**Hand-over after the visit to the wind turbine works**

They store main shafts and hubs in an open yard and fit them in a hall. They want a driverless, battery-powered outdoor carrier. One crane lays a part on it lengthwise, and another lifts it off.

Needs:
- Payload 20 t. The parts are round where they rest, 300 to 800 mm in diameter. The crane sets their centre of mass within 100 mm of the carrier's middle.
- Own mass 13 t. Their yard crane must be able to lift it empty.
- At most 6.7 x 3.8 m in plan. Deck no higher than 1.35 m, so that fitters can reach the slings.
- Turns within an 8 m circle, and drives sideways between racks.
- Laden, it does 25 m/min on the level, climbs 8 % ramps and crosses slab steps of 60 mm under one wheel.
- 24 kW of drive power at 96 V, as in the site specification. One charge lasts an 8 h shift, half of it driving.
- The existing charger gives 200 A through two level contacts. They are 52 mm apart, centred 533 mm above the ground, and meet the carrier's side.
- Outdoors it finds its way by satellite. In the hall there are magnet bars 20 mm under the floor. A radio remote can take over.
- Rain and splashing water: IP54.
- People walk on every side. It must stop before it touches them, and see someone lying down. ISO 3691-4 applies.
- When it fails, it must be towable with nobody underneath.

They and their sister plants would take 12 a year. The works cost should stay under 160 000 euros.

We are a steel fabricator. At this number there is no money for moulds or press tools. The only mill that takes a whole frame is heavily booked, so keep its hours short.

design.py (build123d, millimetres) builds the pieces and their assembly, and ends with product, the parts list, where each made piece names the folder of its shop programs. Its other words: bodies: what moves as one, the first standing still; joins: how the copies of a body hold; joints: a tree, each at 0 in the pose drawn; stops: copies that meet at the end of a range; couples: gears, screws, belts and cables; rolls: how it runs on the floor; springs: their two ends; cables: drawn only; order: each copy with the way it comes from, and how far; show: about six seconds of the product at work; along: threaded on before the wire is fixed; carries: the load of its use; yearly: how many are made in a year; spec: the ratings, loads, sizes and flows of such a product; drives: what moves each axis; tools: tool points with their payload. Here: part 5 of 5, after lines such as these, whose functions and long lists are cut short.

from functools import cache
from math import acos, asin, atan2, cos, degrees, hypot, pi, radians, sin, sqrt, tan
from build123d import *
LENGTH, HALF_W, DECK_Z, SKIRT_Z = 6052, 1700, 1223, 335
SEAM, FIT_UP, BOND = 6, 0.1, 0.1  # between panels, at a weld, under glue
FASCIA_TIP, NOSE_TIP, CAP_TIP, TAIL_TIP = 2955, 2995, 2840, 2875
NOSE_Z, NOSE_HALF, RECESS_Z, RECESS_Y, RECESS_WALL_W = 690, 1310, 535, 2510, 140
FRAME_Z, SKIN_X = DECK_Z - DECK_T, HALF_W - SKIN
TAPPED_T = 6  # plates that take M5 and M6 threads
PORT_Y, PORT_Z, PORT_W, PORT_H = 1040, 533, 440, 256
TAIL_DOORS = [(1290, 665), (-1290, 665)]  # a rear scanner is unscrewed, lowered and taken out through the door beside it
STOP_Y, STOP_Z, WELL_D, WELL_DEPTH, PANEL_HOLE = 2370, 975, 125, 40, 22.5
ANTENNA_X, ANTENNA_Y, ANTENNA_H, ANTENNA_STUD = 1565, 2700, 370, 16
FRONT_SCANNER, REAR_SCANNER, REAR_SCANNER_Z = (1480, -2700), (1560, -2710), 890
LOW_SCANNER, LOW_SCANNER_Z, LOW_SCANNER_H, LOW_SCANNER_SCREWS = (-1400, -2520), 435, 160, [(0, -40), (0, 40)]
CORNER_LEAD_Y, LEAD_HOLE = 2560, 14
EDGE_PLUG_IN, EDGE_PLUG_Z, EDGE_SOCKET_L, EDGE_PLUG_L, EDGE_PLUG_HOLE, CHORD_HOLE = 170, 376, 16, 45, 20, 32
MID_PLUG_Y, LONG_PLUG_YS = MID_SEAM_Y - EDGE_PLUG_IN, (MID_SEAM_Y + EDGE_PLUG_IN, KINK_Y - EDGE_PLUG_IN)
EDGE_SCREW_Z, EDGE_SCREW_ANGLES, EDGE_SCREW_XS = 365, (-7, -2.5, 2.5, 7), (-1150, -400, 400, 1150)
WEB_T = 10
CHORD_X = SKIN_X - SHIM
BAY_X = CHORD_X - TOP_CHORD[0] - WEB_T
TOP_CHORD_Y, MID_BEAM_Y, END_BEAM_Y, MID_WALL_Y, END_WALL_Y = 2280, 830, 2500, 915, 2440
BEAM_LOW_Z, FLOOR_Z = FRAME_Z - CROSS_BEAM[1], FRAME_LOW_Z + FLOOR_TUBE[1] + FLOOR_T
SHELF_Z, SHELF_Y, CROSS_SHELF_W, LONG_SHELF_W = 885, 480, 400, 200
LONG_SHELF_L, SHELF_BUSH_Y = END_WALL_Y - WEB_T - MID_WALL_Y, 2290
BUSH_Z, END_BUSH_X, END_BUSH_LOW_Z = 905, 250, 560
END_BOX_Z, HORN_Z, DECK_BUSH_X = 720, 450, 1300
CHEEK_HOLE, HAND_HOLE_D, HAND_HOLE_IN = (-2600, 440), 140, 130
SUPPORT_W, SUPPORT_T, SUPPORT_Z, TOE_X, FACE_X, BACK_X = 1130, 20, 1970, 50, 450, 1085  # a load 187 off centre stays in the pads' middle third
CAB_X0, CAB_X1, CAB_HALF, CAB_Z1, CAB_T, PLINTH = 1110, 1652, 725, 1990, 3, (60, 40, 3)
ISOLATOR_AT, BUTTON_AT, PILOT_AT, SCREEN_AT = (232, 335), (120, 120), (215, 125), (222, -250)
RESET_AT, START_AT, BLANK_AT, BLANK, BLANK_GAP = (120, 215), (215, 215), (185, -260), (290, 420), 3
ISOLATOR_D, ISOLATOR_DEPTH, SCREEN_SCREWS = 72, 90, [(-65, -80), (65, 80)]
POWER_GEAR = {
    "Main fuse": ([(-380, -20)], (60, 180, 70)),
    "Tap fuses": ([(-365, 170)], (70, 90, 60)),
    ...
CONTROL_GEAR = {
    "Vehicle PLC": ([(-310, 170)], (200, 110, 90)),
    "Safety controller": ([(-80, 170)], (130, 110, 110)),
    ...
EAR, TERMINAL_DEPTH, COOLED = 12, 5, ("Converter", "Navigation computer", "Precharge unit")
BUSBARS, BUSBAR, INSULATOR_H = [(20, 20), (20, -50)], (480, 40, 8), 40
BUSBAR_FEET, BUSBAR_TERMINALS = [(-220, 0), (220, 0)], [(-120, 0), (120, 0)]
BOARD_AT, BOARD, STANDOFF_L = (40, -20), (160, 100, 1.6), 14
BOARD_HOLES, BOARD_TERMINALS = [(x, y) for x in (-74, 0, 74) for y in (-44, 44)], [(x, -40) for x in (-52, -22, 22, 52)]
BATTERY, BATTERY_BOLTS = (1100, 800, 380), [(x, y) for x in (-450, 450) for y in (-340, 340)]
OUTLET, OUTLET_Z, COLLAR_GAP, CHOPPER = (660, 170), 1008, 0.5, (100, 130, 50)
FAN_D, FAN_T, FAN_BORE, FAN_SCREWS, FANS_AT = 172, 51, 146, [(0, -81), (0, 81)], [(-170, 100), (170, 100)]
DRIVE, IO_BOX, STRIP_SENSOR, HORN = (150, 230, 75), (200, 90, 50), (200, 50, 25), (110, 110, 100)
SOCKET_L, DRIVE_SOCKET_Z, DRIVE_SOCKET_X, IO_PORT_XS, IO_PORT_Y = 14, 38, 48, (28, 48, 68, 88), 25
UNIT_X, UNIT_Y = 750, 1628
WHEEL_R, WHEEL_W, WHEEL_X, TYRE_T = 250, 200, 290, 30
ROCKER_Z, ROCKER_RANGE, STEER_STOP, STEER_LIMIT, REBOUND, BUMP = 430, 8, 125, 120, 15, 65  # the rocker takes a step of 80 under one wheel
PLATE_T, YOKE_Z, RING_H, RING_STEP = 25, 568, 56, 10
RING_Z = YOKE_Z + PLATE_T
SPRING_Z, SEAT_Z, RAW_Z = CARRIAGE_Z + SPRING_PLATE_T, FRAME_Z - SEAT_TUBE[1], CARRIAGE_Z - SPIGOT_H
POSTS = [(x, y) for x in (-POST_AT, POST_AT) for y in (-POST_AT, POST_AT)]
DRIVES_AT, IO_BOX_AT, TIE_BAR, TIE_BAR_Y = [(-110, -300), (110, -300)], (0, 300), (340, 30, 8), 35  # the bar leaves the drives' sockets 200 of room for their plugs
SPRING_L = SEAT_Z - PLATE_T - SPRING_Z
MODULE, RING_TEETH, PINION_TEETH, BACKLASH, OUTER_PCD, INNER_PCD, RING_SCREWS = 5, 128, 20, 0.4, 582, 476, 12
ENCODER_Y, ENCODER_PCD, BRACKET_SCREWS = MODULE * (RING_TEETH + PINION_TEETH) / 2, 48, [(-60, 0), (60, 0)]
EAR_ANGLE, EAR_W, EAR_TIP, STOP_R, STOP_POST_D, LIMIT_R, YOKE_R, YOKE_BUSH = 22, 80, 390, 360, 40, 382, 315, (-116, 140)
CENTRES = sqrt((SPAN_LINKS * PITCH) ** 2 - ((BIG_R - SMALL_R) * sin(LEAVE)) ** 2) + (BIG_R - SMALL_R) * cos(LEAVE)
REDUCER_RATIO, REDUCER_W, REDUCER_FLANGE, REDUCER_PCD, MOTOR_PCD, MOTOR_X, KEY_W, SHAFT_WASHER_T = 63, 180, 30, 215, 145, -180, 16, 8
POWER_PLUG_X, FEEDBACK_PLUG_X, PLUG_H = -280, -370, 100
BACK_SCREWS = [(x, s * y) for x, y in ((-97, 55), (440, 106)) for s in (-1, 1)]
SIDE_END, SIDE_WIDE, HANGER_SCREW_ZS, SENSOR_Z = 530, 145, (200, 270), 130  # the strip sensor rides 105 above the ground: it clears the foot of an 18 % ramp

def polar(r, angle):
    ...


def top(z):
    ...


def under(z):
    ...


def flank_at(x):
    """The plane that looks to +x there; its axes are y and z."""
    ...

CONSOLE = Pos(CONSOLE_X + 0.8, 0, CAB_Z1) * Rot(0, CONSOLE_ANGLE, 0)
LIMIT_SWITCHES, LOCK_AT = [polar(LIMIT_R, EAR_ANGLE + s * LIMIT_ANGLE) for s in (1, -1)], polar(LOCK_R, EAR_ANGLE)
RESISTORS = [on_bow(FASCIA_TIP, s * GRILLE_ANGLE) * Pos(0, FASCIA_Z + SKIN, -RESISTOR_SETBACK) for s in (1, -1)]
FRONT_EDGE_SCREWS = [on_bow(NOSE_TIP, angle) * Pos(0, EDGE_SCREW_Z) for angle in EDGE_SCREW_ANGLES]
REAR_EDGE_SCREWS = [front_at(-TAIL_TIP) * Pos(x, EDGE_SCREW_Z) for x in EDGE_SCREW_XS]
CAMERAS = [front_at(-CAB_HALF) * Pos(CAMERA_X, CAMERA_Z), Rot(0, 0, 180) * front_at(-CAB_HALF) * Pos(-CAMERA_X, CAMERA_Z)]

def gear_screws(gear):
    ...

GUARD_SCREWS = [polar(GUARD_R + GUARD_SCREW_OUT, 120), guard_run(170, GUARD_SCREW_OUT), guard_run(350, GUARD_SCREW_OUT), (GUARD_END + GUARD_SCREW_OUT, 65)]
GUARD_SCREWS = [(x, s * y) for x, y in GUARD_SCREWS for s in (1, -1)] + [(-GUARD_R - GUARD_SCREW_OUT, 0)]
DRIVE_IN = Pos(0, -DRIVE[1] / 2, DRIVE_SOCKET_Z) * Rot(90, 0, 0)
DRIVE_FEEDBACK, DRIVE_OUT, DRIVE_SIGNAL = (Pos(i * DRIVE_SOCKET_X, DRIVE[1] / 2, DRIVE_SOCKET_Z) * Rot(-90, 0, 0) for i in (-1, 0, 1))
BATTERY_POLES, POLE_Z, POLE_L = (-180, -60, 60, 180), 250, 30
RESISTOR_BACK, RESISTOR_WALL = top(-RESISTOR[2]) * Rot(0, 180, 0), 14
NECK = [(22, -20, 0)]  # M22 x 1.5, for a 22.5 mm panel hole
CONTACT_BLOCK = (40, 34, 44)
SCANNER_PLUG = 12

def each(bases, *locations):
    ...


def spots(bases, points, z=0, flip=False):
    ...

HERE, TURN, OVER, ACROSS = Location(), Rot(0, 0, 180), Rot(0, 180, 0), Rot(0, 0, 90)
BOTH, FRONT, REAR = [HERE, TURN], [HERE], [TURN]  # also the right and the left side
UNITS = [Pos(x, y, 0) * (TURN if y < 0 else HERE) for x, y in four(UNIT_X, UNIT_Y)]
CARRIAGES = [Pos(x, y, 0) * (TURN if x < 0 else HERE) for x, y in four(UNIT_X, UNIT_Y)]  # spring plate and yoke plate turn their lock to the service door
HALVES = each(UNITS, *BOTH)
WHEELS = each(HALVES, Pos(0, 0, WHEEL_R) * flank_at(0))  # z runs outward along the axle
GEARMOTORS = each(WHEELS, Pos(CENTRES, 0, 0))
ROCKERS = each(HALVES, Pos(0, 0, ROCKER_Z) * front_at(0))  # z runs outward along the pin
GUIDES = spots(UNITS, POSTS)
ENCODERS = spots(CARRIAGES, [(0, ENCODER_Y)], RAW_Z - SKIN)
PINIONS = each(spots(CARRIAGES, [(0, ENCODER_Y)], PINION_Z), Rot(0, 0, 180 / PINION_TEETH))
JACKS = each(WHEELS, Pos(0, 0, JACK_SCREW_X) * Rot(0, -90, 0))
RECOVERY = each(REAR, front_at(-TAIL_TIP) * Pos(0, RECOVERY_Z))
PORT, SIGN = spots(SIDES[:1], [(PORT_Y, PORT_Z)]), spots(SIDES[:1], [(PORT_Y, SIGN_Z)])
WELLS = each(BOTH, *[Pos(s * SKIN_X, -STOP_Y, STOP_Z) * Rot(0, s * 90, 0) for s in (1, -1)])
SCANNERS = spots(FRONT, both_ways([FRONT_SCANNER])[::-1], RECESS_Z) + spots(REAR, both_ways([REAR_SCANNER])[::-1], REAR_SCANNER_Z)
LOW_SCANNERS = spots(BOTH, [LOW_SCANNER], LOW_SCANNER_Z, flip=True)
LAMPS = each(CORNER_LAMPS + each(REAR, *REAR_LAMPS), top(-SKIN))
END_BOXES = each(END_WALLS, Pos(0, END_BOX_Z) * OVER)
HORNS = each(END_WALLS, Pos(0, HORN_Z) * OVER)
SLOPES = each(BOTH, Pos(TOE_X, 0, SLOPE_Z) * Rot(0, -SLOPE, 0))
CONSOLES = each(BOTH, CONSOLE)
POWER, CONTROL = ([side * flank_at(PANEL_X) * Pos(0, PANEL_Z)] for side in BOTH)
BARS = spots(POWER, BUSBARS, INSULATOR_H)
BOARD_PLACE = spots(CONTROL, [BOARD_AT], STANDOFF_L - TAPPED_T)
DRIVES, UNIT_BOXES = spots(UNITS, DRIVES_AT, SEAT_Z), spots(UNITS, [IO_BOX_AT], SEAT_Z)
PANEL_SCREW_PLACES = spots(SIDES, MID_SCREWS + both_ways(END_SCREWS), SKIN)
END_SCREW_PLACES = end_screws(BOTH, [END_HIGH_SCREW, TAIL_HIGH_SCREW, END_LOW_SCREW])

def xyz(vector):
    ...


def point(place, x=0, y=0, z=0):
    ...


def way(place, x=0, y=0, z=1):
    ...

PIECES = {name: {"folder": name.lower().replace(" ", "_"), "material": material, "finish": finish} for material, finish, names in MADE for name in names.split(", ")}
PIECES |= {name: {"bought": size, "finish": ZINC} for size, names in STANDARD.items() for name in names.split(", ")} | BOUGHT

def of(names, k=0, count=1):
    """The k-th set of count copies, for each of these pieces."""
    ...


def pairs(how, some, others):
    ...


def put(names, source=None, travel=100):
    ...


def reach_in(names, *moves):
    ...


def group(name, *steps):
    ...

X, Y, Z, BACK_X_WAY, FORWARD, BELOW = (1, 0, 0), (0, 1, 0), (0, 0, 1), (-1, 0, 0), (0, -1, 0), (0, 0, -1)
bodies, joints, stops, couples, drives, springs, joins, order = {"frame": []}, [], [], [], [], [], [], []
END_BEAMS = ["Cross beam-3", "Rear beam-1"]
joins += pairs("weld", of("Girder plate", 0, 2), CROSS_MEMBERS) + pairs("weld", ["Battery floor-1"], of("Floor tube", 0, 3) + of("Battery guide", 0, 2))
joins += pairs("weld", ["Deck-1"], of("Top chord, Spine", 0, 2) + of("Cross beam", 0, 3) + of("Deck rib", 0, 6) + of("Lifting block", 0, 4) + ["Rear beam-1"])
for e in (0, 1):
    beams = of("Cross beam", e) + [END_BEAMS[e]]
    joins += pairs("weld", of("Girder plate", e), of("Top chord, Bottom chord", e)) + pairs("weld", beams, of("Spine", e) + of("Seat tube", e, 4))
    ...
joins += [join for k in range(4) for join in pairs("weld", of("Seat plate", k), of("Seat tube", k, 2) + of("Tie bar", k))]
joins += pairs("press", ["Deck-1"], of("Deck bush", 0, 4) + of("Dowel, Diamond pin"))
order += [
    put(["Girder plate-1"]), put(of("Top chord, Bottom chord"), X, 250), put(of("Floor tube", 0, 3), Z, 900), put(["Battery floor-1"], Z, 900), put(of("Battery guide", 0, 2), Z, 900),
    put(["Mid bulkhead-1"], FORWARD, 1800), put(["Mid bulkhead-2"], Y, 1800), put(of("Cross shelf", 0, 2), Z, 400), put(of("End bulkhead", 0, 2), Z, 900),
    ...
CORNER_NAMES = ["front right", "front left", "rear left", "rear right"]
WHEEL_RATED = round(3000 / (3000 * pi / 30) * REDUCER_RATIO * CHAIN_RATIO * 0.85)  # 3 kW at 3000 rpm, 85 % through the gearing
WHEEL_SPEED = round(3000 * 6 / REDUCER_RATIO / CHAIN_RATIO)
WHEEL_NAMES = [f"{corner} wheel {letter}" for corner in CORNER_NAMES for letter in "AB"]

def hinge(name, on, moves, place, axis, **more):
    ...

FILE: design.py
for k, (corner, unit) in enumerate(zip(CORNER_NAMES, UNITS)):
    carriage, yoke, rocker, pinion = (f"{corner} {part}" for part in ("carriage", "yoke", "rocker", "encoder pinion"))
    spring, steering, rocking, encoder = (f"{corner} {axis}" for axis in ("suspension", "steering", "rocking", "encoder"))
    bodies[carriage] = of("Spring plate, Lock block, Lock pin, Index bolt, Encoder bracket, Encoder case, Ring inner", k) + of("Stop post, Limit switch, Bracket screw", k, 2) + of("Encoder screw", k, 3)
    bodies[carriage] += of("Guide sleeve", k, 4) + of("Guide bush, Wiper", k, 8) + of("Inner ring screw", k, 12) + of("Sleeve screw", k, 16)
    bodies[yoke] = of("Ring outer, Yoke plate, Rocker pin, Pin keeper", k) + of("Yoke cheek, Yoke bush", k, 2) + of("Keeper bolt", k, 3) + of("Outer ring screw", k, 12)
    bodies[rocker] = of("Axle, Axle bolt", k) + of("Housing end, Housing side, Rocker bush, Jack block, Jack screw, Jack nut, Locknut, Chain, Nut plate, Reducer case, Motor case", k, 2) + of("Bearing cone", k, 4)
    bodies[rocker] += of("Sensor hanger, Strip sensor", k) + of("Grease nipple, Axle keeper, Hanger screw, Sensor screw", k, 2) + of("Axle screw", k, 4) + of("Reducer washer, Reducer bolt, Motor screw", k, 8)
    bodies[rocker] += of("Guard back, Guard flange, Chain guard, Guard plug", k, 2) + of("Guard band", k, 4) + of("Back screw", k, 2 * len(BACK_SCREWS)) + of("Guard screw", k, 2 * len(GUARD_SCREWS))
    bodies[pinion] = of("Encoder shaft, Encoder pinion", k) + of("Set screw", k, 2)
    joints += [
        {"name": spring, "type": "slide", "on": "frame", "moves": carriage, "at": point(unit, z=SPRING_Z), "axis": list(Z), "range": [-REBOUND, BUMP]},
        hinge(steering, carriage, yoke, unit * top(RING_Z + RING_H / 2), Z, range=[-STEER_STOP, STEER_STOP]),
        hinge(rocking, yoke, rocker, unit * top(ROCKER_Z), Y, range=[-ROCKER_RANGE, ROCKER_RANGE]),
        hinge(encoder, carriage, pinion, ENCODERS[k], Z),
    ]
    stops += [{"joint": spring, "at": at, "between": [f"Guide sleeve-{4 * k + 1}", other]} for at, other in ((BUMP, f"Buffer-{4 * k + 1}"), (-REBOUND, f"Post washer-{4 * k + 1}"))]
    stops += [{"joint": steering, "at": s * STEER_STOP, "between": of("Yoke plate", k) + [post]} for s, post in zip((1, -1), of("Stop post", k, 2))]
    stops += [{"joint": rocking, "at": s * ROCKER_RANGE, "between": of("Housing end", 2 * k) + of("Yoke plate", k)} for s in (1, -1)]
    couples.append({"follows": encoder, "drive": steering, "ratio": -RING_TEETH / PINION_TEETH, "between": of("Encoder pinion, Ring outer", k)})
    joins += pairs("weld", of("Housing side", k, 2), of("Housing end", k, 2)) + pairs("weld", of("Yoke plate", k), of("Yoke cheek", k, 2)) + pairs("weld", of("Spring plate", k), of("Stop post", k, 2) + of("Lock block", k))
    joins += pairs("press", of("Yoke plate", k), of("Yoke bush", k, 2))
    for g in range(4 * k, 4 * k + 4):
        joins += pairs("press", of("Guide sleeve", g), of("Guide bush, Wiper", g, 2)) + pairs("press", of("Guide post", g), of("Buffer, Spring cup", g))
        order += [
            group(f"sleeve {g + 1}", put(of("Guide sleeve", g)), *[put(of(name, 2 * g + i), end, 60) for name in ("Guide bush", "Wiper") for i, end in enumerate((BELOW, Z))]),
            group(f"post {g + 1}", put(of("Spring cup", g)), put(of("Guide post", g), BELOW, 150), put(of("Post bolt", 2 * g + 1), Z), put(of("Buffer", g), BELOW, 400)),
        ]
        springs.append({"copy": of("Spring", g)[0], "from": ["frame", point(GUIDES[g], z=SPRING_Z + SPRING_L)], "to": [carriage, point(GUIDES[g], z=SPRING_Z)]})

    a, b, fitting = 2 * k, 2 * k + 1, []
    for w in (a, b):
        wheel, sprocket_body, rotor = WHEEL_NAMES[w], WHEEL_NAMES[w] + " sprocket", WHEEL_NAMES[w] + " rotor"
        outward, inward, behind = way(WHEELS[w]), way(WHEELS[w], z=-1), way(WHEELS[w], -1, 0, 0)
        bodies[wheel] = of("Wheel hub, Hub cap, Cap seal, Hub seal, Guard seal, Wheel centre, Tyre, Wheel sprocket", w) + of("Bearing cup", w, 2) + of("Cap screw", w, 3) + of("Wheel bolt, Sprocket screw", w, 6)
        bodies[sprocket_body], bodies[rotor] = of("Reducer output, Drive sprocket, Shaft washer, Shaft bolt", w), of("Motor rotor, Reducer input", w)
        joints += [hinge(wheel, rocker, wheel, WHEELS[w] * top(WHEEL_X), X), hinge(sprocket_body, rocker, sprocket_body, GEARMOTORS[w], X), hinge(rotor, rocker, rotor, GEARMOTORS[w] * top(MOTOR_X), X)]
        couples += [
            {"follows": sprocket_body, "drive": wheel, "between": of("Drive sprocket, Wheel sprocket", w), "belt": of("Chain", w)[0]},
            {"follows": rotor, "drive": sprocket_body, "ratio": REDUCER_RATIO, "between": of("Reducer input, Reducer output", w), "unit": True},
        ]
        drives.append({"joint": wheel, "by": of("Motor case, Motor rotor", w), "rated": WHEEL_RATED, "peak": 2400, "speed": WHEEL_SPEED, "brake": True})
        joins += [of("Jack block, Housing side", w) + ["weld"], of("Rocker bush, Housing end", w) + ["press"]]
        joins += pairs("press", of("Wheel hub", w), of("Bearing cup", w, 2) + of("Hub seal, Guard seal", w))
        joins += pairs("weld", of("Guard band", w, 2), of("Guard flange, Chain guard", w)) + [of("Guard band", w, 2) + ["weld"], of("Guard plug, Chain guard", w) + ["press"]]
        order += [
            group(f"gearmotor {w + 1}", put(of("Reducer case, Reducer output, Reducer input", w)), put(of("Motor case, Motor rotor", w), inward), put(of("Motor screw", w, 4), inward, 300)),
            group(f"hub {w + 1}", put(of("Wheel hub", w)), put(of("Bearing cone, Bearing cup", 2 * w), inward), put(of("Hub seal", w), inward, 50), put(of("Bearing cone, Bearing cup", 2 * w + 1), outward),
                  put(of("Wheel sprocket", w), inward), put(of("Sprocket screw", w, 6), inward)),
            group(f"hub cap {w + 1}", put(of("Hub cap", w)), put(of("Cap seal", w), inward, 20)),
            group(f"guard {w + 1}", put(of("Guard flange", w)), *[put([band], outward) for band in of("Guard band", w, 2)], put(of("Chain guard", w), outward), put(of("Guard plug", w), outward)),
        ]
        fitting += [
            put([f"@gearmotor {w + 1}"], inward, 650), put(of("Nut plate", w), outward), put(of("Reducer washer", w, 4), inward), put(of("Reducer bolt", w, 4), inward),
            put(of("Guard back", w), outward, 320), put(of("Back screw", w, len(BACK_SCREWS)), outward), put([f"@hub {w + 1}"], outward, 320), put(of("Locknut", w), outward),
            put([f"@hub cap {w + 1}"], outward), put(of("Cap screw", w, 3), outward), put(of("Drive sprocket", w), outward), put(of("Shaft washer", w), outward), put(of("Shaft bolt", w), outward),
            put(of("Chain", w)) | {"in_place": "wound"}, put([f"@guard {w + 1}"], outward, 320), put(of("Guard screw", w, len(GUARD_SCREWS)), outward, 150),
            put(of("Guard seal", w), outward, 220), put(of("Wheel centre, Tyre", w), outward, 250), put(of("Wheel bolt", w, 6), outward, 250),
        ]
    along = [way(ROCKERS[w]) for w in (a, b)]
    order += [
        group(f"housing {k + 1}", put(of("Housing side", a)), put(of("Housing end", k, 2) + of("Jack block", a), way(WHEELS[b]), 150), put(of("Housing side", b), way(WHEELS[b])), put(of("Jack block", b), way(WHEELS[a]), 150),
              put(of("Rocker bush", a), along[0]), put(of("Rocker bush", b), along[1]), put(of("Axle", k), way(WHEELS[a]), 500), put(of("Axle bolt", k), along[1]),
              *[step for w in (a, b) for step in (reach_in(of("Axle keeper", w), way(WHEELS[w], -7, 0, 0), way(WHEELS[w], z=330)), put(of("Axle screw", w, 2) + of("Grease nipple", w), way(WHEELS[w])))],
              *[put(of(name, w), way(JACKS[w]), travel) for w in (a, b) for name, travel in (("Jack nut", 20), ("Jack screw", 65))]),
        group(f"yoke {k + 1}", put(of("Yoke plate", k)), put(of("Yoke cheek", k, 2), BELOW), put(of("Yoke bush", k, 2), Z), put(of("Ring inner, Ring outer", k), Z), put(of("Outer ring screw", k, 12), BELOW, 250)),
        group(f"encoder {k + 1}", put(of("Encoder case, Encoder shaft", k)), put(of("Encoder bracket", k), BELOW), put(of("Encoder screw", k, 3), BELOW)),
        group(f"spring plate {k + 1}", put(of("Spring plate", k)), put(of("Stop post", k, 2), BELOW), put(of("Lock block", k), Z), put([f"@sleeve {g + 1}" for g in range(4 * k, 4 * k + 4)], BELOW, 300), put(of("Sleeve screw", k, 16), BELOW),
              put([f"@encoder {k + 1}"], BELOW), put(of("Bracket screw", k, 2), BELOW), put(of("Encoder pinion", k), BELOW),
              put(of("Set screw", 2 * k), way(PINIONS[k], 1, 0, 0), 40), put(of("Set screw", 2 * k + 1), way(PINIONS[k], 0, 1, 0), 40), put(of("Limit switch", k, 2), Z, 200),
              put(of("Lock pin", k), Z, 200), put(of("Index bolt", k), way(CARRIAGES[k], 1, 0, 0))),
        group(f"unit {k + 1}", put([f"@housing {k + 1}"]), put([f"@yoke {k + 1}"], Z, 250), put(of("Rocker pin", k), along[0], 700), put(of("Pin keeper", k), along[0], 400), put(of("Keeper bolt", k, 3), along[0], 400),
              *fitting, put(of("Sensor hanger", k), along[1]), put(of("Hanger screw", k, 2) + of("Strip sensor", k), along[1]), put(of("Sensor screw", k, 2), along[1]),
              put([f"@spring plate {k + 1}"], Z, 150), put(of("Inner ring screw", k, 12), Z, 450), put(of("Spring", k, 4), Z, 250)),
        put([f"@unit {k + 1}"], BELOW, 750), put([f"@post {g + 1}" for g in range(4 * k, 4 * k + 4)], Z, 650), put(of("Cup screw", k, 16), Z, 300),
        *[reach_in(of(name, i), (0, 0, -80), way(unit, 0.8 * x, 0, 0), (0, 0, -500)) for g, (x, _) in enumerate(POSTS, 4 * k) for name, i in (("Post washer", g), ("Post bolt", 2 * g))],
    ]

# Drives, battery and field boxes
DEVICE_SCREWS = of("Device screw", 0, 32)
order += [
    put(of("Servo drive", 0, 8) + of("IO box", 0, 4), Z, 250), put(DEVICE_SCREWS[:24], Z, 250),
    put(["IO box-5", "Horn-1"], Y), put(DEVICE_SCREWS[24:26] + DEVICE_SCREWS[28:30], Y, 60), put(["IO box-6", "Horn-2"], FORWARD), put(DEVICE_SCREWS[26:28] + DEVICE_SCREWS[30:], FORWARD, 60),
    put(["Battery-1"], X, 2400), put(of("Battery washer", 0, 4), BELOW, 200), put(of("Battery bolt", 0, 4), BELOW, 200),
]

# The two ends: each shell is welded, painted, fitted out and bolted on. The frame's holes are drilled after welding, from the shells and panels.
SHIMS = of("Shim", 0, len(PANEL_SCREW_PLACES + END_SCREW_PLACES))
joins += pairs("weld", ["Fascia-1"], of("Fascia rim, Fascia soffit, Grille screen") + of("Stop well", 0, 2)) + pairs("weld", ["Grille screen-1"], of("Right grille, Left grille"))
joins += pairs("weld", ["Nose skin-1"], of("Nose top, Nose floor") + of("Nose cheek, Nose shelf, Recess wall, Vent screen", 0, 2)) + pairs("weld", of("Nose top, Nose floor"), of("Nose cheek", 0, 2))
joins += pairs("weld", ["Nose top-1"], of("Nose post", 0, 2))
for i, plate in enumerate(of("Nose floor, Nose top, Fascia soffit, Tail floor")):
    joins += pairs("weld", [plate], of("Nut bar", i))
    order.append(group(plate[:-2].lower(), put([plate]), put(of("Nut bar", i), Y if "Tail" in plate else FORWARD)))
joins += pairs("weld", ["Tail cap-1"], of("Cap rim, Cap soffit")) + pairs("weld", ["Tail skin-1"], of("Tail top, Tail floor") + of("Tail shelf", 0, 2) + of("Stop well", 1, 2) + of("Door frame", 2, 2))
joins += [join for s in (0, 1) for join in pairs("weld", of("Nose shelf", s), of("Nose cheek, Recess wall", s)) + [of("Vent plate, Vent screen", s) + ["weld"]]]
joins += pairs("glue", ["Nose skin-1"], of("Front right corner, Front left corner")) + pairs("glue", ["Tail skin-1"], of("Rear right corner, Rear left corner"))


def end_fittings(e, screws):
    """Safety edge and bumper pieces, on the lower shell of one end."""
    rearward = way(BOTH[e], 0, 650, 0)
    return [
        put(of(["Front safety edge", "Rear safety edge"][e]), way(BOTH[e], 0, -1, 0)),
        *[reach_in([name], way(BOTH[e] * plane, z=-40), (0, 0, 100), rearward) for name, plane in zip(of("Edge screw", e, 4), screws)],
        *[put([name], way(BOTH[e], s, -1, 0)) for s, name in zip((1, -1), of(["Front right corner, Front left corner", "Rear left corner, Rear right corner"][e]))],
    ]


def stop_buttons(e):
    return [step for i in (2 * e, 2 * e + 1) for step in (put(of("Stop button", i), way(WELLS[i])), put(of("Stop contacts", i), way(WELLS[i], z=-1), 50))]


def wells(e):
    return [put(of("Stop well", i), way(WELLS[i], z=-1)) for i in (2 * e, 2 * e + 1)]


for i, resistor in enumerate(RESISTORS):
    order.append(group(f"resistor {i + 1}", put(of("Braking resistor", i)), put(of("Fan", i, 2), way(resistor, z=-1)), put(of("Fan screw", i, 4), way(resistor, z=-1))))
order += [
    group("fascia", put(["Fascia-1"]), put(["Grille screen-1"], Y), put(of("Right grille, Left grille"), FORWARD), *wells(0), put(["Fascia rim-1"], Z), put(["@fascia soffit"], BELOW), *stop_buttons(0),
          *[step for i in (0, 1) for step in (put(of("Lamp", i), way(LAMPS[i], z=-1)), put(of("Corner lens", i), (1 - 2 * i, -1, 0)), put(of("Lamp screw", i, 2), way(LAMPS[i])))],
          *[reach_in([f"@resistor {i + 1}"], way(resistor, z=-80), (0, 0, 500)) for i, resistor in enumerate(RESISTORS)], put(of("Resistor screw", 0, 8), BELOW)),
    group("nose", put(["Nose skin-1"]), put(of("Vent screen", 0, 2), Y), put(of("Vent plate", 0, 2), FORWARD), put(of("Nose cheek", 0, 2), Y, 500), put(of("Nose shelf", 0, 2), Z, 250), put(of("Recess wall", 0, 2), Z, 250),
          put(["@nose top"], Z, 150), put(of("Nose post", 0, 2), Z), put(["@nose floor"], BELOW), *[reach_in([f"Sheet bush-{i}"], (x, 0, 0), (0, 400, 0)) for i, x in ((3, -30), (4, 30))],
          put(of("Scanner", 0, 2), Z, 250), put(of("Scanner screw", 0, 4), BELOW, 50), *end_fittings(0, FRONT_EDGE_SCREWS)),
    group("tail", put(["Tail skin-1"]), *wells(1), put(of("Door frame", 2, 2), FORWARD), put(of("Tail shelf", 0, 2), Z, 400), put(["Tail top-1"], Z, 150), put(["@tail floor"], BELOW), *stop_buttons(1),
          put(of("Lamp", 1, 2), FORWARD), put(of("Lamp screw", 1, 4), Y), put(["Recovery socket-1"], Y), put(["Socket nut-1"], FORWARD), *end_fittings(1, REAR_EDGE_SCREWS)),
    group("cap", put(["Tail cap-1"]), put(["Cap rim-1"], Z), put(["Cap soffit-1"], BELOW, 150)),
    put(["@nose"], FORWARD, 800), put(["@fascia"], FORWARD, 900), put(["@tail"], Y, 800), put(["@cap"], Y, 800),
    put(of("Wall bolt", 0, 12), Y, 40), put(of("Wall bolt", 3, 4), FORWARD, 40), put(of("Beam screw", 0, 8), Y, 400), put(SHIMS[-12:-6], Y), put(SHIMS[-6:], FORWARD),
    put(of("End screw", 0, 3) + of("End screw", 3, 3), X), put(of("End screw", 1, 6)[:3] + of("End screw", 1, 3), BACK_X_WAY),
]

# The rear and the low scanners go in last, the way that they come out for service
for i, end in enumerate(BOTH):
    order += [
        group(f"rear scanner {i + 1}", put(of("Scanner", 2 + i)), put(of("Scanner plate", i), BELOW), put(of("Scanner screw", 2 + i, 2), BELOW)),
        reach_in([f"@rear scanner {i + 1}"], (0, 0, -325), way(end, REAR_SCANNER[0] - TAIL_DOORS[0][0], 0, 0), (0, 500, 0)), put(of("Shelf screw", i, 4), BELOW, 650),
        group(f"low scanner {i + 1}", put(of("Low scanner", i)), put(of("Scanner bracket", i), Z), put(of("Low scanner screw", i, 2), Z)),
        put([f"@low scanner {i + 1}"], BELOW, 200), put(of("Bracket bolt", i, 2), way(end, 0, 1, 0), 40),
    ]
order += [put(of("Service door", 2, 2), Y), put(of("Door screw", 2, 8), Y)]

# Cradle and cabinets
cradle = [put(["Cradle base-1"])]
order += [group(f"busbar {i + 1}", put(of("Busbar", i)), put(of("Busbar bolt", i, 2), X), put(of("Busbar nut", i, 2), BACK_X_WAY)) for i in (0, 1)]
order.append(group("power console", put(["Power console-1"]), put(["Blank seat-1"], way(CONSOLE, z=-1), 30)))
joins += [of("Blank seat, Power console") + ["weld"], of("Console blank, Blank seat") + ["glue"]]
for s, side in enumerate(BOTH):
    plates, ribs = of("Support web", s, 3) + of("Support toe", s), of("Support rib", s, 2)
    joins += pairs("weld", ribs, ["Cradle base-1", plates[0], plates[3]])  # the slope rests on them
    joins += pairs("weld", of("Support side", s, 2), plates + of("Support slope, Support top", s)) + pairs("weld", ["Cradle base-1"], plates + of("Support side, Gusset", s, 2))
    joins += [[a, b, "weld"] for a, b in zip(of("Gusset", s, 2), of("Support side", s, 2))] + [of("Pad, Support slope", s) + ["glue"]]
    cradle += [put(plates, Z, 800), put(ribs, Z, 800), put(of("Support side", s, 2), Z, 800), put(of("Support slope", s), way(SLOPES[s]), 900), put(of("Support top", s), Z), put(of("Gusset", s, 2), Z, 800)]
    console_name, plate_name = of(["Power console, Power plate", "Control console, Control plate"][s])
    joins += pairs("weld", of("Cabinet wall", s), of("Cabinet floor, Cabinet lid, Cabinet jamb", s) + of("Plate rail", s, 2)) + pairs("weld", of("Cabinet cheek", s, 2), of("Cabinet lid", s) + [console_name])
    joins += pairs("weld", of("Cabinet floor", s), of("Plinth rail, Plinth end", s, 2) + of("Cabinet jamb", s)) + pairs("weld", [plate_name], of("Plate rail", s, 2)) + pairs("weld", [console_name], of("Cabinet lid, Cabinet jamb", s))
    joins += pairs("press", of("Cabinet jamb", s), of("Door standoff", s, 12)) + pairs("press", of("Cabinet floor", s), of("Floor bush", s, 2)) + [of("Door gasket, Cabinet jamb", s) + ["glue"]]
    outward, up, table = way(side, 1, 0, 0), way(CONSOLES[s]), (POWER_GEAR, CONTROL_GEAR)[s]
    down, door, first = way(CONSOLES[s], z=-40), ((0, 0, -170), way(side, 600, 0, 0)), len(gear_screws(POWER_GEAR))
    screws = of("Gear screw", 0, first + len(gear_screws(CONTROL_GEAR)))
    own = [
        [put(of("Insulator", 0, 4), outward), put(["@busbar 1", "@busbar 2"], outward), put(of("Busbar screw", 0, 4), outward), put(screws[:first], outward),
         put(of("Shroud pillar", 0, 4), outward), put(["Busbar shroud-1"], outward), put(of("Shroud screw", 0, 4), outward), put(["Console blank-1"], up)],
        [put(of("Standoff", 0, 6), outward), put(["Stop board-1"], outward), put(of("Board screw", 0, 6), outward), put(screws[first:], outward), put(["Touch screen-1"], up), reach_in(of("Screen screw", 0, 2), down, *door)],
    ][s]
    cameras = [(i, side * camera) for i, camera in enumerate(CAMERAS, 2 * s)]
    order.append(group(
        f"cabinet {s + 1}", put(of("Cabinet floor", s)), put(of("Plinth rail", s, 2), BELOW), put(of("Plinth end", s, 2), BELOW), put(of("Cabinet wall", s), Z), put(of("Plate rail", s, 2), Z, 700), put([plate_name], Z, 700), put(of("Cabinet jamb", s), Z, 750),
        put(of("Cabinet cheek", s, 2), Z, 150), put(of("Cabinet lid", s), Z), put([["@power console", console_name][s]], Z, 150),
        put(of("Door standoff", s, 12), way(side, -1, 0, 0), 20), reach_in(of("Floor bush", 2 * s), (0, 0, 150), way(side, 0, 200, 0), way(side, 600, 0, 0)),
        reach_in(of("Floor bush", 2 * s + 1), (0, 0, 150), way(side, 0, -200, 0), way(side, 600, 0, 0)),
        put([copy for name, (places, _) in table.items() for copy in of(name, 0, len(places))], outward, 600), *own,
        *[step for i, place in cameras for step in (put(of("Camera", i), way(place)), reach_in(of("Camera screw", i, 2), way(place, z=-400), *door))],
        put(of("Isolator, Pilot lamp", s) + of("Stop button", 4 + s) + of("Push button", s, 2), up, 150), reach_in(of("Isolator nut", s), way(CONSOLES[s], z=-100), *door),
        reach_in(of("Pilot holder", s) + of("Stop contacts", 4 + s) + of("Button contacts", s, 2), down, *door), put(of("Door gasket", s), outward)))
    order.append(group(f"cabinet door {s + 1}", put(of("Cabinet door", s)), put(of("Door pull", s, 2), outward), put(of("Pull nut", s, 2), way(side, -1, 0, 0))))
joins += pairs("press", ["Control plate-1"], of("Standoff", 0, 6))
order += [group("cradle", *cradle, *[put(of("Pad", s), way(SLOPES[s]), 900) for s in (0, 1)]), put(["@cradle"], Z), put(of("Cradle washer", 0, 16), Z, 800), put(of("Cradle bolt", 0, 16), Z, 800)]
order += [put(["@cabinet 1", "@cabinet 2"], Z, 800)]
order += [reach_in(of("Cabinet bolt", 2 * s + i, 2), (0, 0, 150), way(side, 0, y, 0), way(side, 600, 0, 0)) for s, side in enumerate(BOTH) for i, y in enumerate((300, -300))]

# Closing up
END_PANELS = of("Front right panel, Rear right panel, Rear left panel, Front left panel")
joins += [join for i, panel in enumerate(END_PANELS) for join in pairs("weld", [panel], of("Door frame", i)) + pairs("glue", [panel], of("Long strip", i))]
joins += pairs("weld", ["Rear right panel-1"], of("Port strip, Lens seat")) + [of("Warning lens, Lens seat") + ["glue"]] + [of("Middle strip, Middle panel", s) + ["glue"] for s in (0, 1)]
order.append(group("port", put(["Port plate-1"]), put(["Charge block-1"], BACK_X_WAY), put(of("Port screw", 0, 2), X)))
for s, side in enumerate(BOTH):
    outward, inward = way(side, 1, 0, 0), way(side, -1, 0, 0)
    order.append(put(SHIMS[14 * s:14 * s + 14], outward))
    for i in (2 * s, 2 * s + 1):
        port = [put(of("Port strip, Lens seat"), inward), put(["Warning lens-1"], outward)] if i == 1 else []
        order += [group(f"panel {i + 1}", put([END_PANELS[i]]), put(of("Door frame", i), inward), *port), put([f"@panel {i + 1}"], outward)]
    order += [put(["@port"], X), put(of("Port screw", 1, 2), X)] if s == 0 else []
    strips = list(zip(of("Middle strip", s) + of("Long strip", s, 2), (s, 2 + 2 * s, 3 + 2 * s)))
    order += [
        put(of("Middle panel", s) + of("Service door", s, 2) + [f"@cabinet door {s + 1}"], outward), put(of("Panel screw", s, 14) + of("Door screw", s, 8) + of("Cabinet screw", s, 12), outward),
        *[group(strip.lower(), put([strip]), put(of("Edge plug", i, 2), inward)) for strip, i in strips], put([f"@{strip.lower()}" for strip, _ in strips], outward),
    ]
for k in range(4):
    joins += pairs("weld", of("Hatch", k), of("Hatch rib, Hatch bearer, Hand cup", k, 2) + of("Cup end", k, 4)) + pairs("glue", of("Hatch gasket", k), of("Spine, Cross beam", k // 2) + [END_BEAMS[k // 2]])
    joins += [join for i in (2 * k, 2 * k + 1) for join in pairs("weld", of("Hand cup", i), of("Cup end", i, 2))]
    order.append(group(f"hatch {k + 1}", put(of("Hatch", k)), put(of("Hatch rib, Hatch bearer, Hand cup", k, 2), BELOW), put(of("Cup end", k, 4), BELOW)))
order += [put(of("Hatch gasket", 0, 4), Z), put([f"@hatch {k + 1}" for k in range(4)], Z), put(of("Hatch screw", 0, 16) + of("Antenna", 0, 4), Z)]


# ---------------------------------------------------------------- wiring
#
# Rails
#   96 V, 300 A rated   battery, with its own fuse > two-pole isolator > 400 A fuse > two contactors in series > busbars > fuse block; 95 mm2
#   96 V, 10 A          precharge: from between the contactors, by a tap fuse, across the second one only
#   96 V, 200 A         charging contacts, dead until the empty carrier has docked > the battery's charge contactor; 70 mm2
#   24 V, 30 A          converter, fed ahead of the contactors by a 16 A tap fuse > control isolator > fused ways of the terminal strip; 2 x 6 mm2
#   Both 96 V poles float, and the battery watches their insulation from the frame. With the isolator off, all behind it is dead.
# Loads
#   8 motors, 37 A rated, 75 A peak   a servo drive each (100 A peak), on a 63 A way by 2 x 10 mm2; torsion motor cable 4 x 6 mm2 + 2 x 2 x 1 mm2
#   8 brakes, 24 V 0.8 A              brake output of that drive, by a pair in the motor cable; the other pair brings the brake's release switch back
#   8 motor encoders                  feedback input of that drive, by the feedback cable
#   2 braking resistors, 56 A each    their choppers, each on a 63 A way by 2 x 10 mm2; 12 kW hold 33 t down a 10 % ramp with a full battery
#   4 fans, 24 V 1 A                  by their resistor's terminal box from the front I/O box, which also reads their tachos and the cut-outs
#   4 unit I/O boxes                  a hybrid cable each (24 V, safe CAN, Ethernet); they give two drives 24 V, set points and safe torque off,
#                                     and read the steering encoder, both limit switches and the strip sensor
#   2 end I/O boxes                   a hybrid cable each; they read two stop buttons, three scanners, the end's edge and two corners,
#                                     and switch lamps and horn. Each side's three edges are plugged in a chain from corner to corner, by links in the bottom chord.
#   recovery socket                   a hybrid cable to the terminal strip; from there a pair of each unit's cable to its drives' brake outputs
#   4 antennas, 4 cameras             coax to the satellite receiver (front) and radio receiver (rear); powered Ethernet to the switch
#   screen, 2 pilot lamps             a way of the terminal strip with Ethernet; outputs of the PLC
#   2 reset and 2 start buttons       inputs of the safety controller and of the PLC
# Stop circuit
#   Six buttons, edges, corners, scanners and the radio stop go to the safety controller in two channels. Each of its two outputs holds one relay
#   of the stop board, and each relay one contactor; a third switches the precharge. A trip takes the drives' torque off, drops both contactors
#   and lets the spring brakes close. It is reset by hand, and only if the relays' and the contactors' mirror contacts have all closed.
#   It trips too if a steering encoder disagrees with the angle that the unit's two motor encoders give.
#   The two low scanners see all four sides, and stop the carrier from 0.5 m/s within a field of 0.7 m. Their level layer lies 295 above the
#   ground, 254 laden, and meets a 10 % ramp 1.08 m ahead of the bumper; the lower layers find a person lying down, and have shorter fields
#   at the ramps on the map. While docking they have short fields that leave out only the dock, and speed is held to 0.1 m/s:
#   at a touch it then stops in 12 mm, within the travel of the slimmest edge.
# Recovery
#   Each lock pin is dropped through the service door beside it. A unit that stands turned is first jogged straight by either of its motors,
#   or jacked clear at its pad and swung by hand. The brakes have no hand release: a pendant with its own 24 V, plugged into the socket on the tail,
#   frees them only while its button is held, and its plug opens the stop circuit. The carrier starts again only when all eight brakes report
#   that they have closed, and every unit has steered a degree each way, which shows that its pin is parked.

ORANGE, RED, BLUE, GREEN, YELLOW, SHEATH = (f"{colour} rubber" for colour in ("#e06a10", "#b02820", "#2c4a9c", "#2c8a4a", "#d8b020", "black"))
HEAVY, CHARGE, BRANCH, MOTOR_LEAD, HYBRID, TAP, DATA, THIN = 20, 18, 16, 15, 12, 10, 8, 6  # outer diameters
POWER_LANE_Z, SIGNAL_LANE_Z, GAP_Y = SHELF_Z + 10, SHELF_Z + 34, 240
LOOP_Z, LOOP_DROP, LOOP_START = 870, 150, 80


def run(d, corners, body="frame"):
    """Points and headings along straight runs, with bends of 3.6 diameters."""
    corners, radius = [Vector(corner) for corner in corners], 3.6 * d
    ways = [(b - a).normalized() for a, b in zip(corners, corners[1:])]
    points = [(corners[0], ways[0])]
    for corner, before, after in zip(corners[1:], ways, ways[1:]):
        half = radians(before.get_angle(after)) / 2
        crown = corner + (after - before).normalized() * radius * (1 / cos(half) - 1)
        bend = [(corner - before * radius * tan(half), before), (crown, (before + after).normalized()), (corner + after * radius * tan(half), after)]
        points += bend if half > 0.05 else bend[1:2]
    return [[body, xyz(at), xyz(heading)] for at, heading in points + [(corners[-1], ways[-1])]]


def cable(d, finish, corners, *further, loop=()):
    """further: (corners, body) of each stretch that is tied to a moving body; the cable hangs free between stretches."""
    return {"d": d, "finish": finish, "through": run(d, corners) + list(loop) + [p for stretch in further for p in run(d, *stretch)]}


def steering_loop(half, r, yoke):
    """A free turn round the steering axis, 1.1 m or more from tie bar to yoke; it winds and unwinds as the unit steers."""
    heading = lambda angle: Vector(*polar(2 * pi * r, LOOP_START + angle + 90), -LOOP_DROP).normalized()
    turn = ((0, "frame"), (90, "frame"), (270, yoke), (360, yoke))
    return [[body, point(half, *polar(r, LOOP_START + angle), LOOP_Z - LOOP_DROP * angle / 360), way(half, *heading(angle))] for angle, body in turn]


def through_yoke(half, dx, dy):
    """Down through a bush of the yoke, and on toward the motor."""
    x, y = YOKE_BUSH[0] + dx, YOKE_BUSH[1] + dy
    return laid(half, (x, y, RING_Z + 20), (x, y, YOKE_Z - 70), (x, y + 120, YOKE_Z - 70))


def laid(place, *points):
    return [Vector(point(place, *p)) for p in points]


def out_of(place, length):
    return laid(place, (0, 0, 0), (0, 0, length))


def terminal(name, i=0, row=-1, copy=0):
    plate, table = (POWER, POWER_GEAR) if name in POWER_GEAR else (CONTROL, CONTROL_GEAR)
    places, (w, h, depth) = table[name]
    return plate[0] * Pos(*places[copy]) * Pos((i + 0.5) * w / max(w // 35, 1) - w / 2, row * (h / 2 - 12), depth - TERMINAL_DEPTH * (name not in COOLED))


def lead(place, x):
    """Out of a terminal in a cabinet: to the plane x from a mounting plate, else a hand's width."""
    return out_of(place, x - abs(place.position.X) if abs(way(place)[0]) > 0.9 else 100)


def jumper(d, finish, start, end, x):
    return cable(d, finish, lead(start, x) + lead(end, x)[::-1])


def drop(place, x, y, z):
    """From a terminal in a cabinet down through the deck at x, y."""
    start = lead(place, abs(x))
    return start + [(x, y, start[1].Z), (x, y, z)]


def switch(s, at):
    return CONSOLES[s] * Pos(*at) * under(-CAB_T - CONTACT_BLOCK[2])


def isolator(s, side, pole=0):
    return CONSOLES[s] * Pos(*ISOLATOR_AT) * Pos(18 * pole, 18 * side, 0) * under(-ISOLATOR_DEPTH)


def port(box, i, side, row):
    return box * Pos(side * IO_PORT_XS[i], row * IO_PORT_Y, IO_BOX[2] + SOCKET_L)


POLES = spots([top(FLOOR_Z) * flank_at(BATTERY[0] / 2 + POLE_L)], [(y, POLE_Z) for y in BATTERY_POLES])
PLUS_IN, PLUS_OUT, MINUS_IN, MINUS_OUT = spots(BARS, BUSBAR_TERMINALS, BUSBAR[2] + 5.3)
COILS, BOARD_PLUGS = [terminal("Contactor", copy=i) for i in (0, 1)], spots(BOARD_PLACE, BOARD_TERMINALS, BOARD[2] + 12)
CAMERA_PLUGS = each(each(BOTH, *CAMERAS), under(-18))
FUSED, BETWEEN = terminal("Main fuse", row=1), terminal("Contactor", 1, 1)


def from_battery(pole, x, y, z):
    """Up between cradle beam and cross shelf, to the deck bush."""
    side, high = (1 if x > 0 else -1), FLOOR_Z + POLE_Z
    return out_of(pole, 150) + [(x - side * 200, -GAP_Y, high), (x, -GAP_Y, high), (x, -GAP_Y, z), (x, y, z)]


cables = [
    cable(HEAVY, RED, from_battery(POLES[0], 1242, -485, 1000) + [(1242, -485, 1350)] + out_of(isolator(0, 1, -1), 520)[::-1]),
    cable(HEAVY, BLUE, from_battery(POLES[1], 1266, -435, 1060) + [(1266, -435, 1325)] + out_of(isolator(0, 1, 1), 540)[::-1]),
    jumper(HEAVY, RED, isolator(0, -1, -1), terminal("Main fuse"), 1430),
    jumper(HEAVY, BLUE, isolator(0, -1, 1), MINUS_IN, 1470),
    jumper(HEAVY, RED, FUSED, terminal("Contactor", 0, 1), 1345),
    jumper(HEAVY, RED, BETWEEN, terminal("Contactor", 1, 1, 1), 1325),
    jumper(HEAVY, RED, terminal("Contactor", 0, 1, 1), PLUS_IN, 1350),
    jumper(HEAVY, RED, PLUS_OUT, terminal("Fuse block", 13, 1), 1300),
    jumper(HEAVY, BLUE, MINUS_OUT, terminal("Fuse block", 6, 1), 1300),
    jumper(TAP, RED, FUSED, terminal("Tap fuses", 0), 1260),
    jumper(TAP, RED, BETWEEN, terminal("Tap fuses", 1, 1), 1295),
    jumper(THIN, RED, terminal("Tap fuses", 1), terminal("Precharge unit", 0, 1), 1275),
    jumper(THIN, RED, terminal("Precharge unit", 1), PLUS_OUT, 1245),
    jumper(THIN, RED, terminal("Tap fuses", 0, 1), terminal("Converter", 0, 1), 1310),
    jumper(THIN, BLUE, MINUS_OUT, terminal("Converter", 0), 1255),
    cable(DATA, GREEN, from_battery(TURN * POLES[0] * Pos(-BATTERY_POLES[0], 0, 0), -1265, -505, 1030) + drop(terminal("Vehicle PLC", 4), -1265, -505, 0)[2::-1]),
]
for pole, finish, z in ((POLES[2], BLUE, -30), (POLES[3], RED, 30)):
    cables.append(cable(CHARGE, finish, laid(PORT[0], (12 - PORT_W / 2, z, -25), (-340, z, -25)) + [(1400, 340 + pole.position.Y, pole.position.Z)] + out_of(pole, 200)[::-1]))

# From cabinet to cabinet, along the rear cross shelf
for i, (d, finish, start, end) in enumerate([
    (THIN, YELLOW, COILS[0], BOARD_PLUGS[2]), (THIN, YELLOW, COILS[1], BOARD_PLUGS[3]), (THIN, YELLOW, terminal("Precharge unit"), terminal("Safety controller", 1)),
    (THIN, YELLOW, switch(0, BUTTON_AT), terminal("Safety controller", 0, 1)), (THIN, SHEATH, switch(0, PILOT_AT), terminal("Vehicle PLC", 3, 1)),
    (THIN, YELLOW, switch(0, RESET_AT), terminal("Safety controller", 1, 1)), (THIN, SHEATH, switch(0, START_AT), terminal("Vehicle PLC", 2, 1)),
    (DATA, GREEN, CAMERA_PLUGS[0], terminal("Ethernet switch", row=1)), (DATA, GREEN, CAMERA_PLUGS[1], terminal("Ethernet switch", row=1)),
    (HYBRID, SHEATH, terminal("Converter", 3), isolator(1, -1)),
]):
    x, y = 1272 + 6 * i, 490 + 5 * i
    cables.append(cable(d, finish, drop(start, x, y, SIGNAL_LANE_Z) + drop(end, -x, y, SIGNAL_LANE_Z)[::-1]))

# In the control cabinet
WAYS = {"Vehicle PLC": 0, "Navigation computer": 5, "Safety controller": 7, "Ethernet switch": 13, "Radio receiver": 15, "Satellite receiver": 18, "Inertial unit": 21}
cables += [jumper(DATA, SHEATH, terminal("Terminal strip", i, 1), terminal(name), 1290) for name, i in WAYS.items()]
cables += [
    jumper(HYBRID, SHEATH, isolator(1, 1), terminal("Terminal strip", 20, 1), 1400),
    jumper(DATA, GREEN, CONSOLES[1] * Pos(*SCREEN_AT) * under(-20), terminal("Terminal strip", 3, 1), 1400),
    jumper(THIN, SHEATH, terminal("Terminal strip", 10, 1), BOARD_PLUGS[0], 1240), jumper(THIN, YELLOW, terminal("Safety controller", 2), BOARD_PLUGS[1], 1285),
    jumper(THIN, YELLOW, switch(1, BUTTON_AT), terminal("Safety controller", 2, 1), 1320), jumper(THIN, SHEATH, switch(1, PILOT_AT), terminal("Vehicle PLC", 4, 1), 1340),
    jumper(THIN, YELLOW, switch(1, RESET_AT), terminal("Safety controller", 1, 1), 1350), jumper(THIN, SHEATH, switch(1, START_AT), terminal("Vehicle PLC", 1, 1), 1360),
    *[jumper(DATA, GREEN, plug, terminal("Ethernet switch", row=1), 1330) for plug in CAMERA_PLUGS[2:]],
]

# To each drive unit and inside it; y runs from the middle of the vehicle outward
DRIVE_Z, OVER_BOX_Z, PLUG = SEAT_Z + DRIVE_SOCKET_Z, SEAT_Z + 115, top(SOCKET_L)
PLUG_RUN, BEHIND_BAR_Y = 135, TIE_BAR_Y + (TIE_BAR[2] + THIN) / 2 + 1  # a motor's plug is 100 long
for k, (corner, unit) in enumerate(zip(CORNER_NAMES, UNITS)):
    end, near = (1 if unit.position.Y > 0 else -1), unit.position.X > 0
    y = end * (430 + 14 * near)
    over = laid(unit, (0, -600, SIGNAL_LANE_Z), (0, -600, OVER_BOX_Z), (*IO_BOX_AT, OVER_BOX_Z), (*IO_BOX_AT, SEAT_Z + IO_BOX[2] + SOCKET_L))
    cables.append(cable(HYBRID, SHEATH, drop(terminal("Terminal strip", round(10.5 - end * (7.5 - near))), -1285 - 16 * near, y, SIGNAL_LANE_Z) + [(unit.position.X, y, SIGNAL_LANE_Z)] + over))
    for half, s in enumerate((1, -1)):
        w, lane, drive = 2 * k + half, 2 * near + half, DRIVES[2 * k + 1 - half]
        y, way_in = end * (470 + 18 * lane), laid(unit, (18 * s, -620, POWER_LANE_Z)) + out_of(drive * DRIVE_IN * PLUG, 90)[::-1]
        cables.append(cable(BRANCH, ORANGE, drop(terminal("Fuse block", round(7.5 + end * (7.5 - lane))), 1278 + 20 * lane, y, POWER_LANE_Z) + [(way_in[0].X, y, POWER_LANE_Z)] + way_in))
        cables.append(cable(DATA, YELLOW, out_of(port(UNIT_BOXES[k], 3, s, -1), 45) + out_of(drive * DRIVE_SIGNAL * PLUG, 80)[::-1]))
        for d, finish, source, plug, r, across in ((MOTOR_LEAD, ORANGE, DRIVE_OUT, POWER_PLUG_X, 135, -8), (DATA, GREEN, DRIVE_FEEDBACK, FEEDBACK_PLUG_X, 120, 8)):
            x, y = (s * DRIVES_AT[1][0] + source.position.X) / 3, TIE_BAR_Y - (TIE_BAR[2] + d) / 2 - 1
            cables.append(cable(
                d, finish, out_of(drive * source * PLUG, PLUG_RUN) + laid(unit, (x, y, DRIVE_Z), (x, y, SEAT_Z - 40)),
                (through_yoke(HALVES[w], across, 0), f"{corner} yoke"),
                (laid(HALVES[w], (plug, CENTRES, WHEEL_R + PLUG_H + 20), (plug, CENTRES, WHEEL_R + PLUG_H)), f"{corner} rocker"), loop=steering_loop(HALVES[w], r, f"{corner} yoke")))
    facing, v = way(unit, 1, 0, 0)[0] * way(CARRIAGES[k], 1, 0, 0)[0], BEHIND_BAR_Y
    for i, (at, z, u) in enumerate(zip([(0, ENCODER_Y)] + LIMIT_SWITCHES, (RAW_Z + 78, SPRING_Z + 26, SPRING_Z + 26), (90, -130, -110))):
        x, y, u = facing * at[0], facing * at[1], facing * u
        cables.append(cable(
            THIN, SHEATH, out_of(port(UNIT_BOXES[k], (1, 2, 1)[i], 1 if u > 0 else -1, -1), 26) + laid(unit, (u, v, SEAT_Z + 90), (u, v, SEAT_Z - 70), ((x + u) / 2, (y + v) / 2, SEAT_Z - 70)),
            (laid(unit, (x, y, z + 20), (x, y, z)), f"{corner} carriage")))
    y, high = SIDE_END + TAPPED_T + STRIP_SENSOR[2] / 2, WHEEL_R + SIDE_WIDE
    cables.append(cable(
        THIN, SHEATH, out_of(port(UNIT_BOXES[k], 0, -1, -1), 26) + laid(unit, (-10, v, SEAT_Z + 90), (-10, v, SEAT_Z - 70)),
        (through_yoke(unit, 5, 11), f"{corner} yoke"),
        (laid(unit, (0, y - 50, high), (0, y, high), (0, y, SENSOR_Z + STRIP_SENSOR[1] / 2)), f"{corner} rocker"), loop=steering_loop(unit, 110, f"{corner} yoke")))

# To each end and inside it, drawn as the front
BOX_Y, ALONG_WALL_Y, SIDE_VOID_X = WEB_T + IO_BOX[2] + SOCKET_L - END_WALL_Y, -END_WALL_Y - 60, BAY_X + 60


def outlet(end, s, i, bush_z):
    """From an end's I/O box through a bush in the bulkhead."""
    x, z, (dx, dz) = s * IO_PORT_XS[i], END_BOX_Z + (IO_PORT_Y if bush_z > END_BOX_Z else -IO_PORT_Y), polar(18, 90 * i)
    return laid(end, (x, BOX_Y, z), (x, BOX_Y + 45, z), (s * END_BUSH_X + dx, BOX_Y + 45, bush_z + dz), (s * END_BUSH_X + dx, ALONG_WALL_Y - 14 * i, bush_z + dz))


for e, (end, tip) in enumerate(zip(BOTH, (NOSE_TIP, TAIL_TIP))):
    sign = 2 * e - 1
    cables.append(cable(HYBRID, SHEATH, drop(terminal("Terminal strip", 16 - 11 * e), -1317, sign * 458, SIGNAL_LANE_Z) + [(0, sign * 458, SIGNAL_LANE_Z)] + laid(
        end, (0, -SHELF_BUSH_Y, SIGNAL_LANE_Z), (0, -SHELF_BUSH_Y, END_BOX_Z), (0, BOX_Y, END_BOX_Z))))
    for j, s in enumerate((1, -1)):
        i, lane, z = 2 * e + j, sign * (472 + 10 * j), BUSH_Z - 18
        cables += [
            cable(THIN, SHEATH, drop(terminal(("Satellite receiver", "Radio receiver")[e], j + 1, 1), -1335 - 10 * j, lane, POWER_LANE_Z) + [(-sign * 8 * s, lane, POWER_LANE_Z)] + laid(
                end, (8 * s, -2200, POWER_LANE_Z), (s * END_BUSH_X, -2370, z), (s * END_BUSH_X, ALONG_WALL_Y - 42, z), (s * ANTENNA_X, ALONG_WALL_Y - 42, z),
                (s * ANTENNA_X, ALONG_WALL_Y - 42, FRAME_Z - 60), (s * ANTENNA_X, -ANTENNA_Y, FRAME_Z - 60), (s * ANTENNA_X, -ANTENNA_Y, DECK_Z - ANTENNA_STUD))),
            cable(THIN, YELLOW, outlet(end, s, 0, BUSH_Z) + laid(end, (s * SIDE_VOID_X, ALONG_WALL_Y, BUSH_Z), (s * SIDE_VOID_X, -STOP_Y, BUSH_Z)) + out_of(WELLS[i] * under(-WELL_DEPTH - CONTACT_BLOCK[2]), 68)[::-1]),
            cable(THIN, SHEATH, outlet(end, s, 1, (BUSH_Z, END_BUSH_LOW_Z)[e]) + out_of(LAMPS[i] * under(-30), 130)[::-1]),
            cable(DATA, GREEN, outlet(end, s, 0, END_BUSH_LOW_Z) + laid(end, *[(s * x, *CHEEK_HOLE) for x in (500, NOSE_HALF + 60)]) + out_of(SCANNERS[i] * under(-SCANNER_PLUG), 83)[::-1]),
            cable(THIN, YELLOW, outlet(end, s, 3, END_BUSH_LOW_Z) + laid(end, *[(s * x, CHEEK_HOLE[0], CHEEK_HOLE[1] - 10) for x in (500, NOSE_HALF + 60)], *[(s * x, -CORNER_LEAD_Y, EDGE_SCREW_Z + THIN / 2) for x in (HALF_W - 100, HALF_W + BOND)])),
        ]
    cables += [
        cable(THIN, YELLOW, outlet(end, 1, 2, END_BUSH_LOW_Z) + laid(end, (0, 100 - tip, EDGE_SCREW_Z), (0, -tip, EDGE_SCREW_Z))),
        cable(DATA, GREEN, outlet(end, -1, 2, END_BUSH_LOW_Z) + laid(
            end, *[(x, CHEEK_HOLE[0], CHEEK_HOLE[1] + 11) for x in (-500, -NOSE_HALF - 45)], (-NOSE_HALF - 45, CHEEK_HOLE[0], LOW_SCANNER_Z + 80)) + out_of(LOW_SCANNERS[e] * under(-SCANNER_PLUG), 68)[::-1]),
        cable(THIN, SHEATH, out_of(port(END_BOXES[e], 3, -1, 1), 80) + laid(HORNS[e], (0, HORN[1] / 2 + 70, HORN[2] + 44), (0, HORN[1] / 2 + 70, 50), (0, HORN[1] / 2, 50))),
    ]


def to_end(end, s, start, x, y):
    """From a cabinet along the shelves, and through an upper bush of the end bulkhead."""
    lane = laid(end, (26 * s, -2100, POWER_LANE_Z), (s * END_BUSH_X, -2310, BUSH_Z), (s * END_BUSH_X, -END_WALL_Y - 35, BUSH_Z))
    return drop(start, x, y, POWER_LANE_Z) + [(lane[0].X, y, POWER_LANE_Z)] + lane


# To the braking resistors, their fans and the recovery socket
for i, s in enumerate((1, -1)):
    box = RESISTORS[i] * RESISTOR_BACK * Pos(0, FANS_AT[0][1])
    cables += [
        cable(BRANCH, ORANGE, to_end(HERE, s, terminal("Fuse block", 4 + 7 * i), 1338 + 20 * i, -434 - 18 * i) + out_of(box * Pos(0, -30, CHOPPER[2]), 95)[::-1]),
        cable(THIN, SHEATH, outlet(HERE, s, 2, BUSH_Z) + out_of(box * Pos(0, 45, CHOPPER[2]), 50)[::-1]),
        *[cable(THIN, SHEATH, laid(box, (x - side * FAN_D / 2, 0, FAN_T / 2), (side * CHOPPER[0] / 2, 0, FAN_T / 2))) for side, (x, _) in zip((-1, 1), FANS_AT)],
    ]
cables.append(cable(HYBRID, SHEATH, to_end(TURN, 1, terminal("Terminal strip", 8), -1330, 440) + out_of(RECOVERY[0] * under(NECK[0][1]), 150)[::-1]))

# The links of the side edges. Each doubles back in the bottom chord, so that a panel can be drawn 300 out and unplugged by hand.
LINK_X, LINK_BACK = CHORD_X - 150, 200


def link_end(y, back):
    return [(x, y + along, EDGE_PLUG_Z) for x, along in ((SKIN_X - EDGE_PLUG_L, 0), (LINK_X + 60, 0), (LINK_X + 60, back), (LINK_X, back))]


for side in BOTH:
    for s in (-1, 1):
        corner = [(x, s * CORNER_LEAD_Y, EDGE_SCREW_Z - THIN / 2) for x in (LINK_X, HALF_W + BOND)]
        cables += [
            cable(THIN, YELLOW, laid(side, *link_end(s * MID_PLUG_Y, -s * LINK_BACK), *link_end(s * LONG_PLUG_YS[0], s * LINK_BACK)[::-1])),
            cable(THIN, YELLOW, laid(side, *link_end(s * LONG_PLUG_YS[1], -s * LINK_BACK), *corner)),
        ]

PAYLOAD = 20000
SPIN = degrees(acos(UNIT_X / hypot(UNIT_X, UNIT_Y)))  # steering angle for a turn on the spot


def steer(*angles):
    return {f"{corner} steering": round(angle, 1) for corner, angle in zip(CORNER_NAMES, angles)}


def ride(*bumps):
    """Each unit on a bump rises on its springs and tilts; the others run level."""
    lift, tilt = 40, -5
    return {f"{corner} {joint}": amount * bump for corner, bump in zip(CORNER_NAMES, bumps) for joint, amount in (("suspension", lift), ("rocking", tilt))}


product = {
    "name": "Wind turbine transport AGV",
    "yearly": 12,
    "pieces": PIECES,
    "bodies": bodies,
    "joins": joins,
    "joints": joints,
    "stops": stops,
    "couples": couples,
    "drives": drives,
    "springs": springs,
    "cables": cables,
    "rolls": {"along": list(FORWARD), "wheels": [[name, f"Tyre-{w + 1}"] for w, name in enumerate(WHEEL_NAMES)]},
    "tools": [{"on": "Cradle base-1", "at": [0, 0, SUPPORT_Z], "payload_kg": PAYLOAD}],
    "carries": [{"on": of("Pad", 0, 2), "newtons": round(PAYLOAD * 9.81)}],
    "order": order,
    "show": [
        {"move": {"roll": 600} | ride(1, 0, 1, 0), "seconds": 0.8},
        {"move": {"roll": 1200} | ride(0, 1, 0, 1), "seconds": 0.8},
        {"move": {"roll": 1800} | ride(0, 0, 0, 0), "seconds": 0.8},
        {"move": steer(90, 90, 90, 90), "seconds": 1},
        {"move": steer(-SPIN, SPIN, -SPIN, SPIN), "seconds": 1},
        {"move": steer(0, 0, 0, 0), "seconds": 0.6},
        {"move": {"roll": 0}, "seconds": 1.6},
    ],
    "spec": {"size": [LENGTH, None, None], "grams": 13000000, "volts": 96, "watts": 24000, "ip": 54},  # IP54 in the cabinets; the bays are open below, and what stands in them is IP65 or better
}
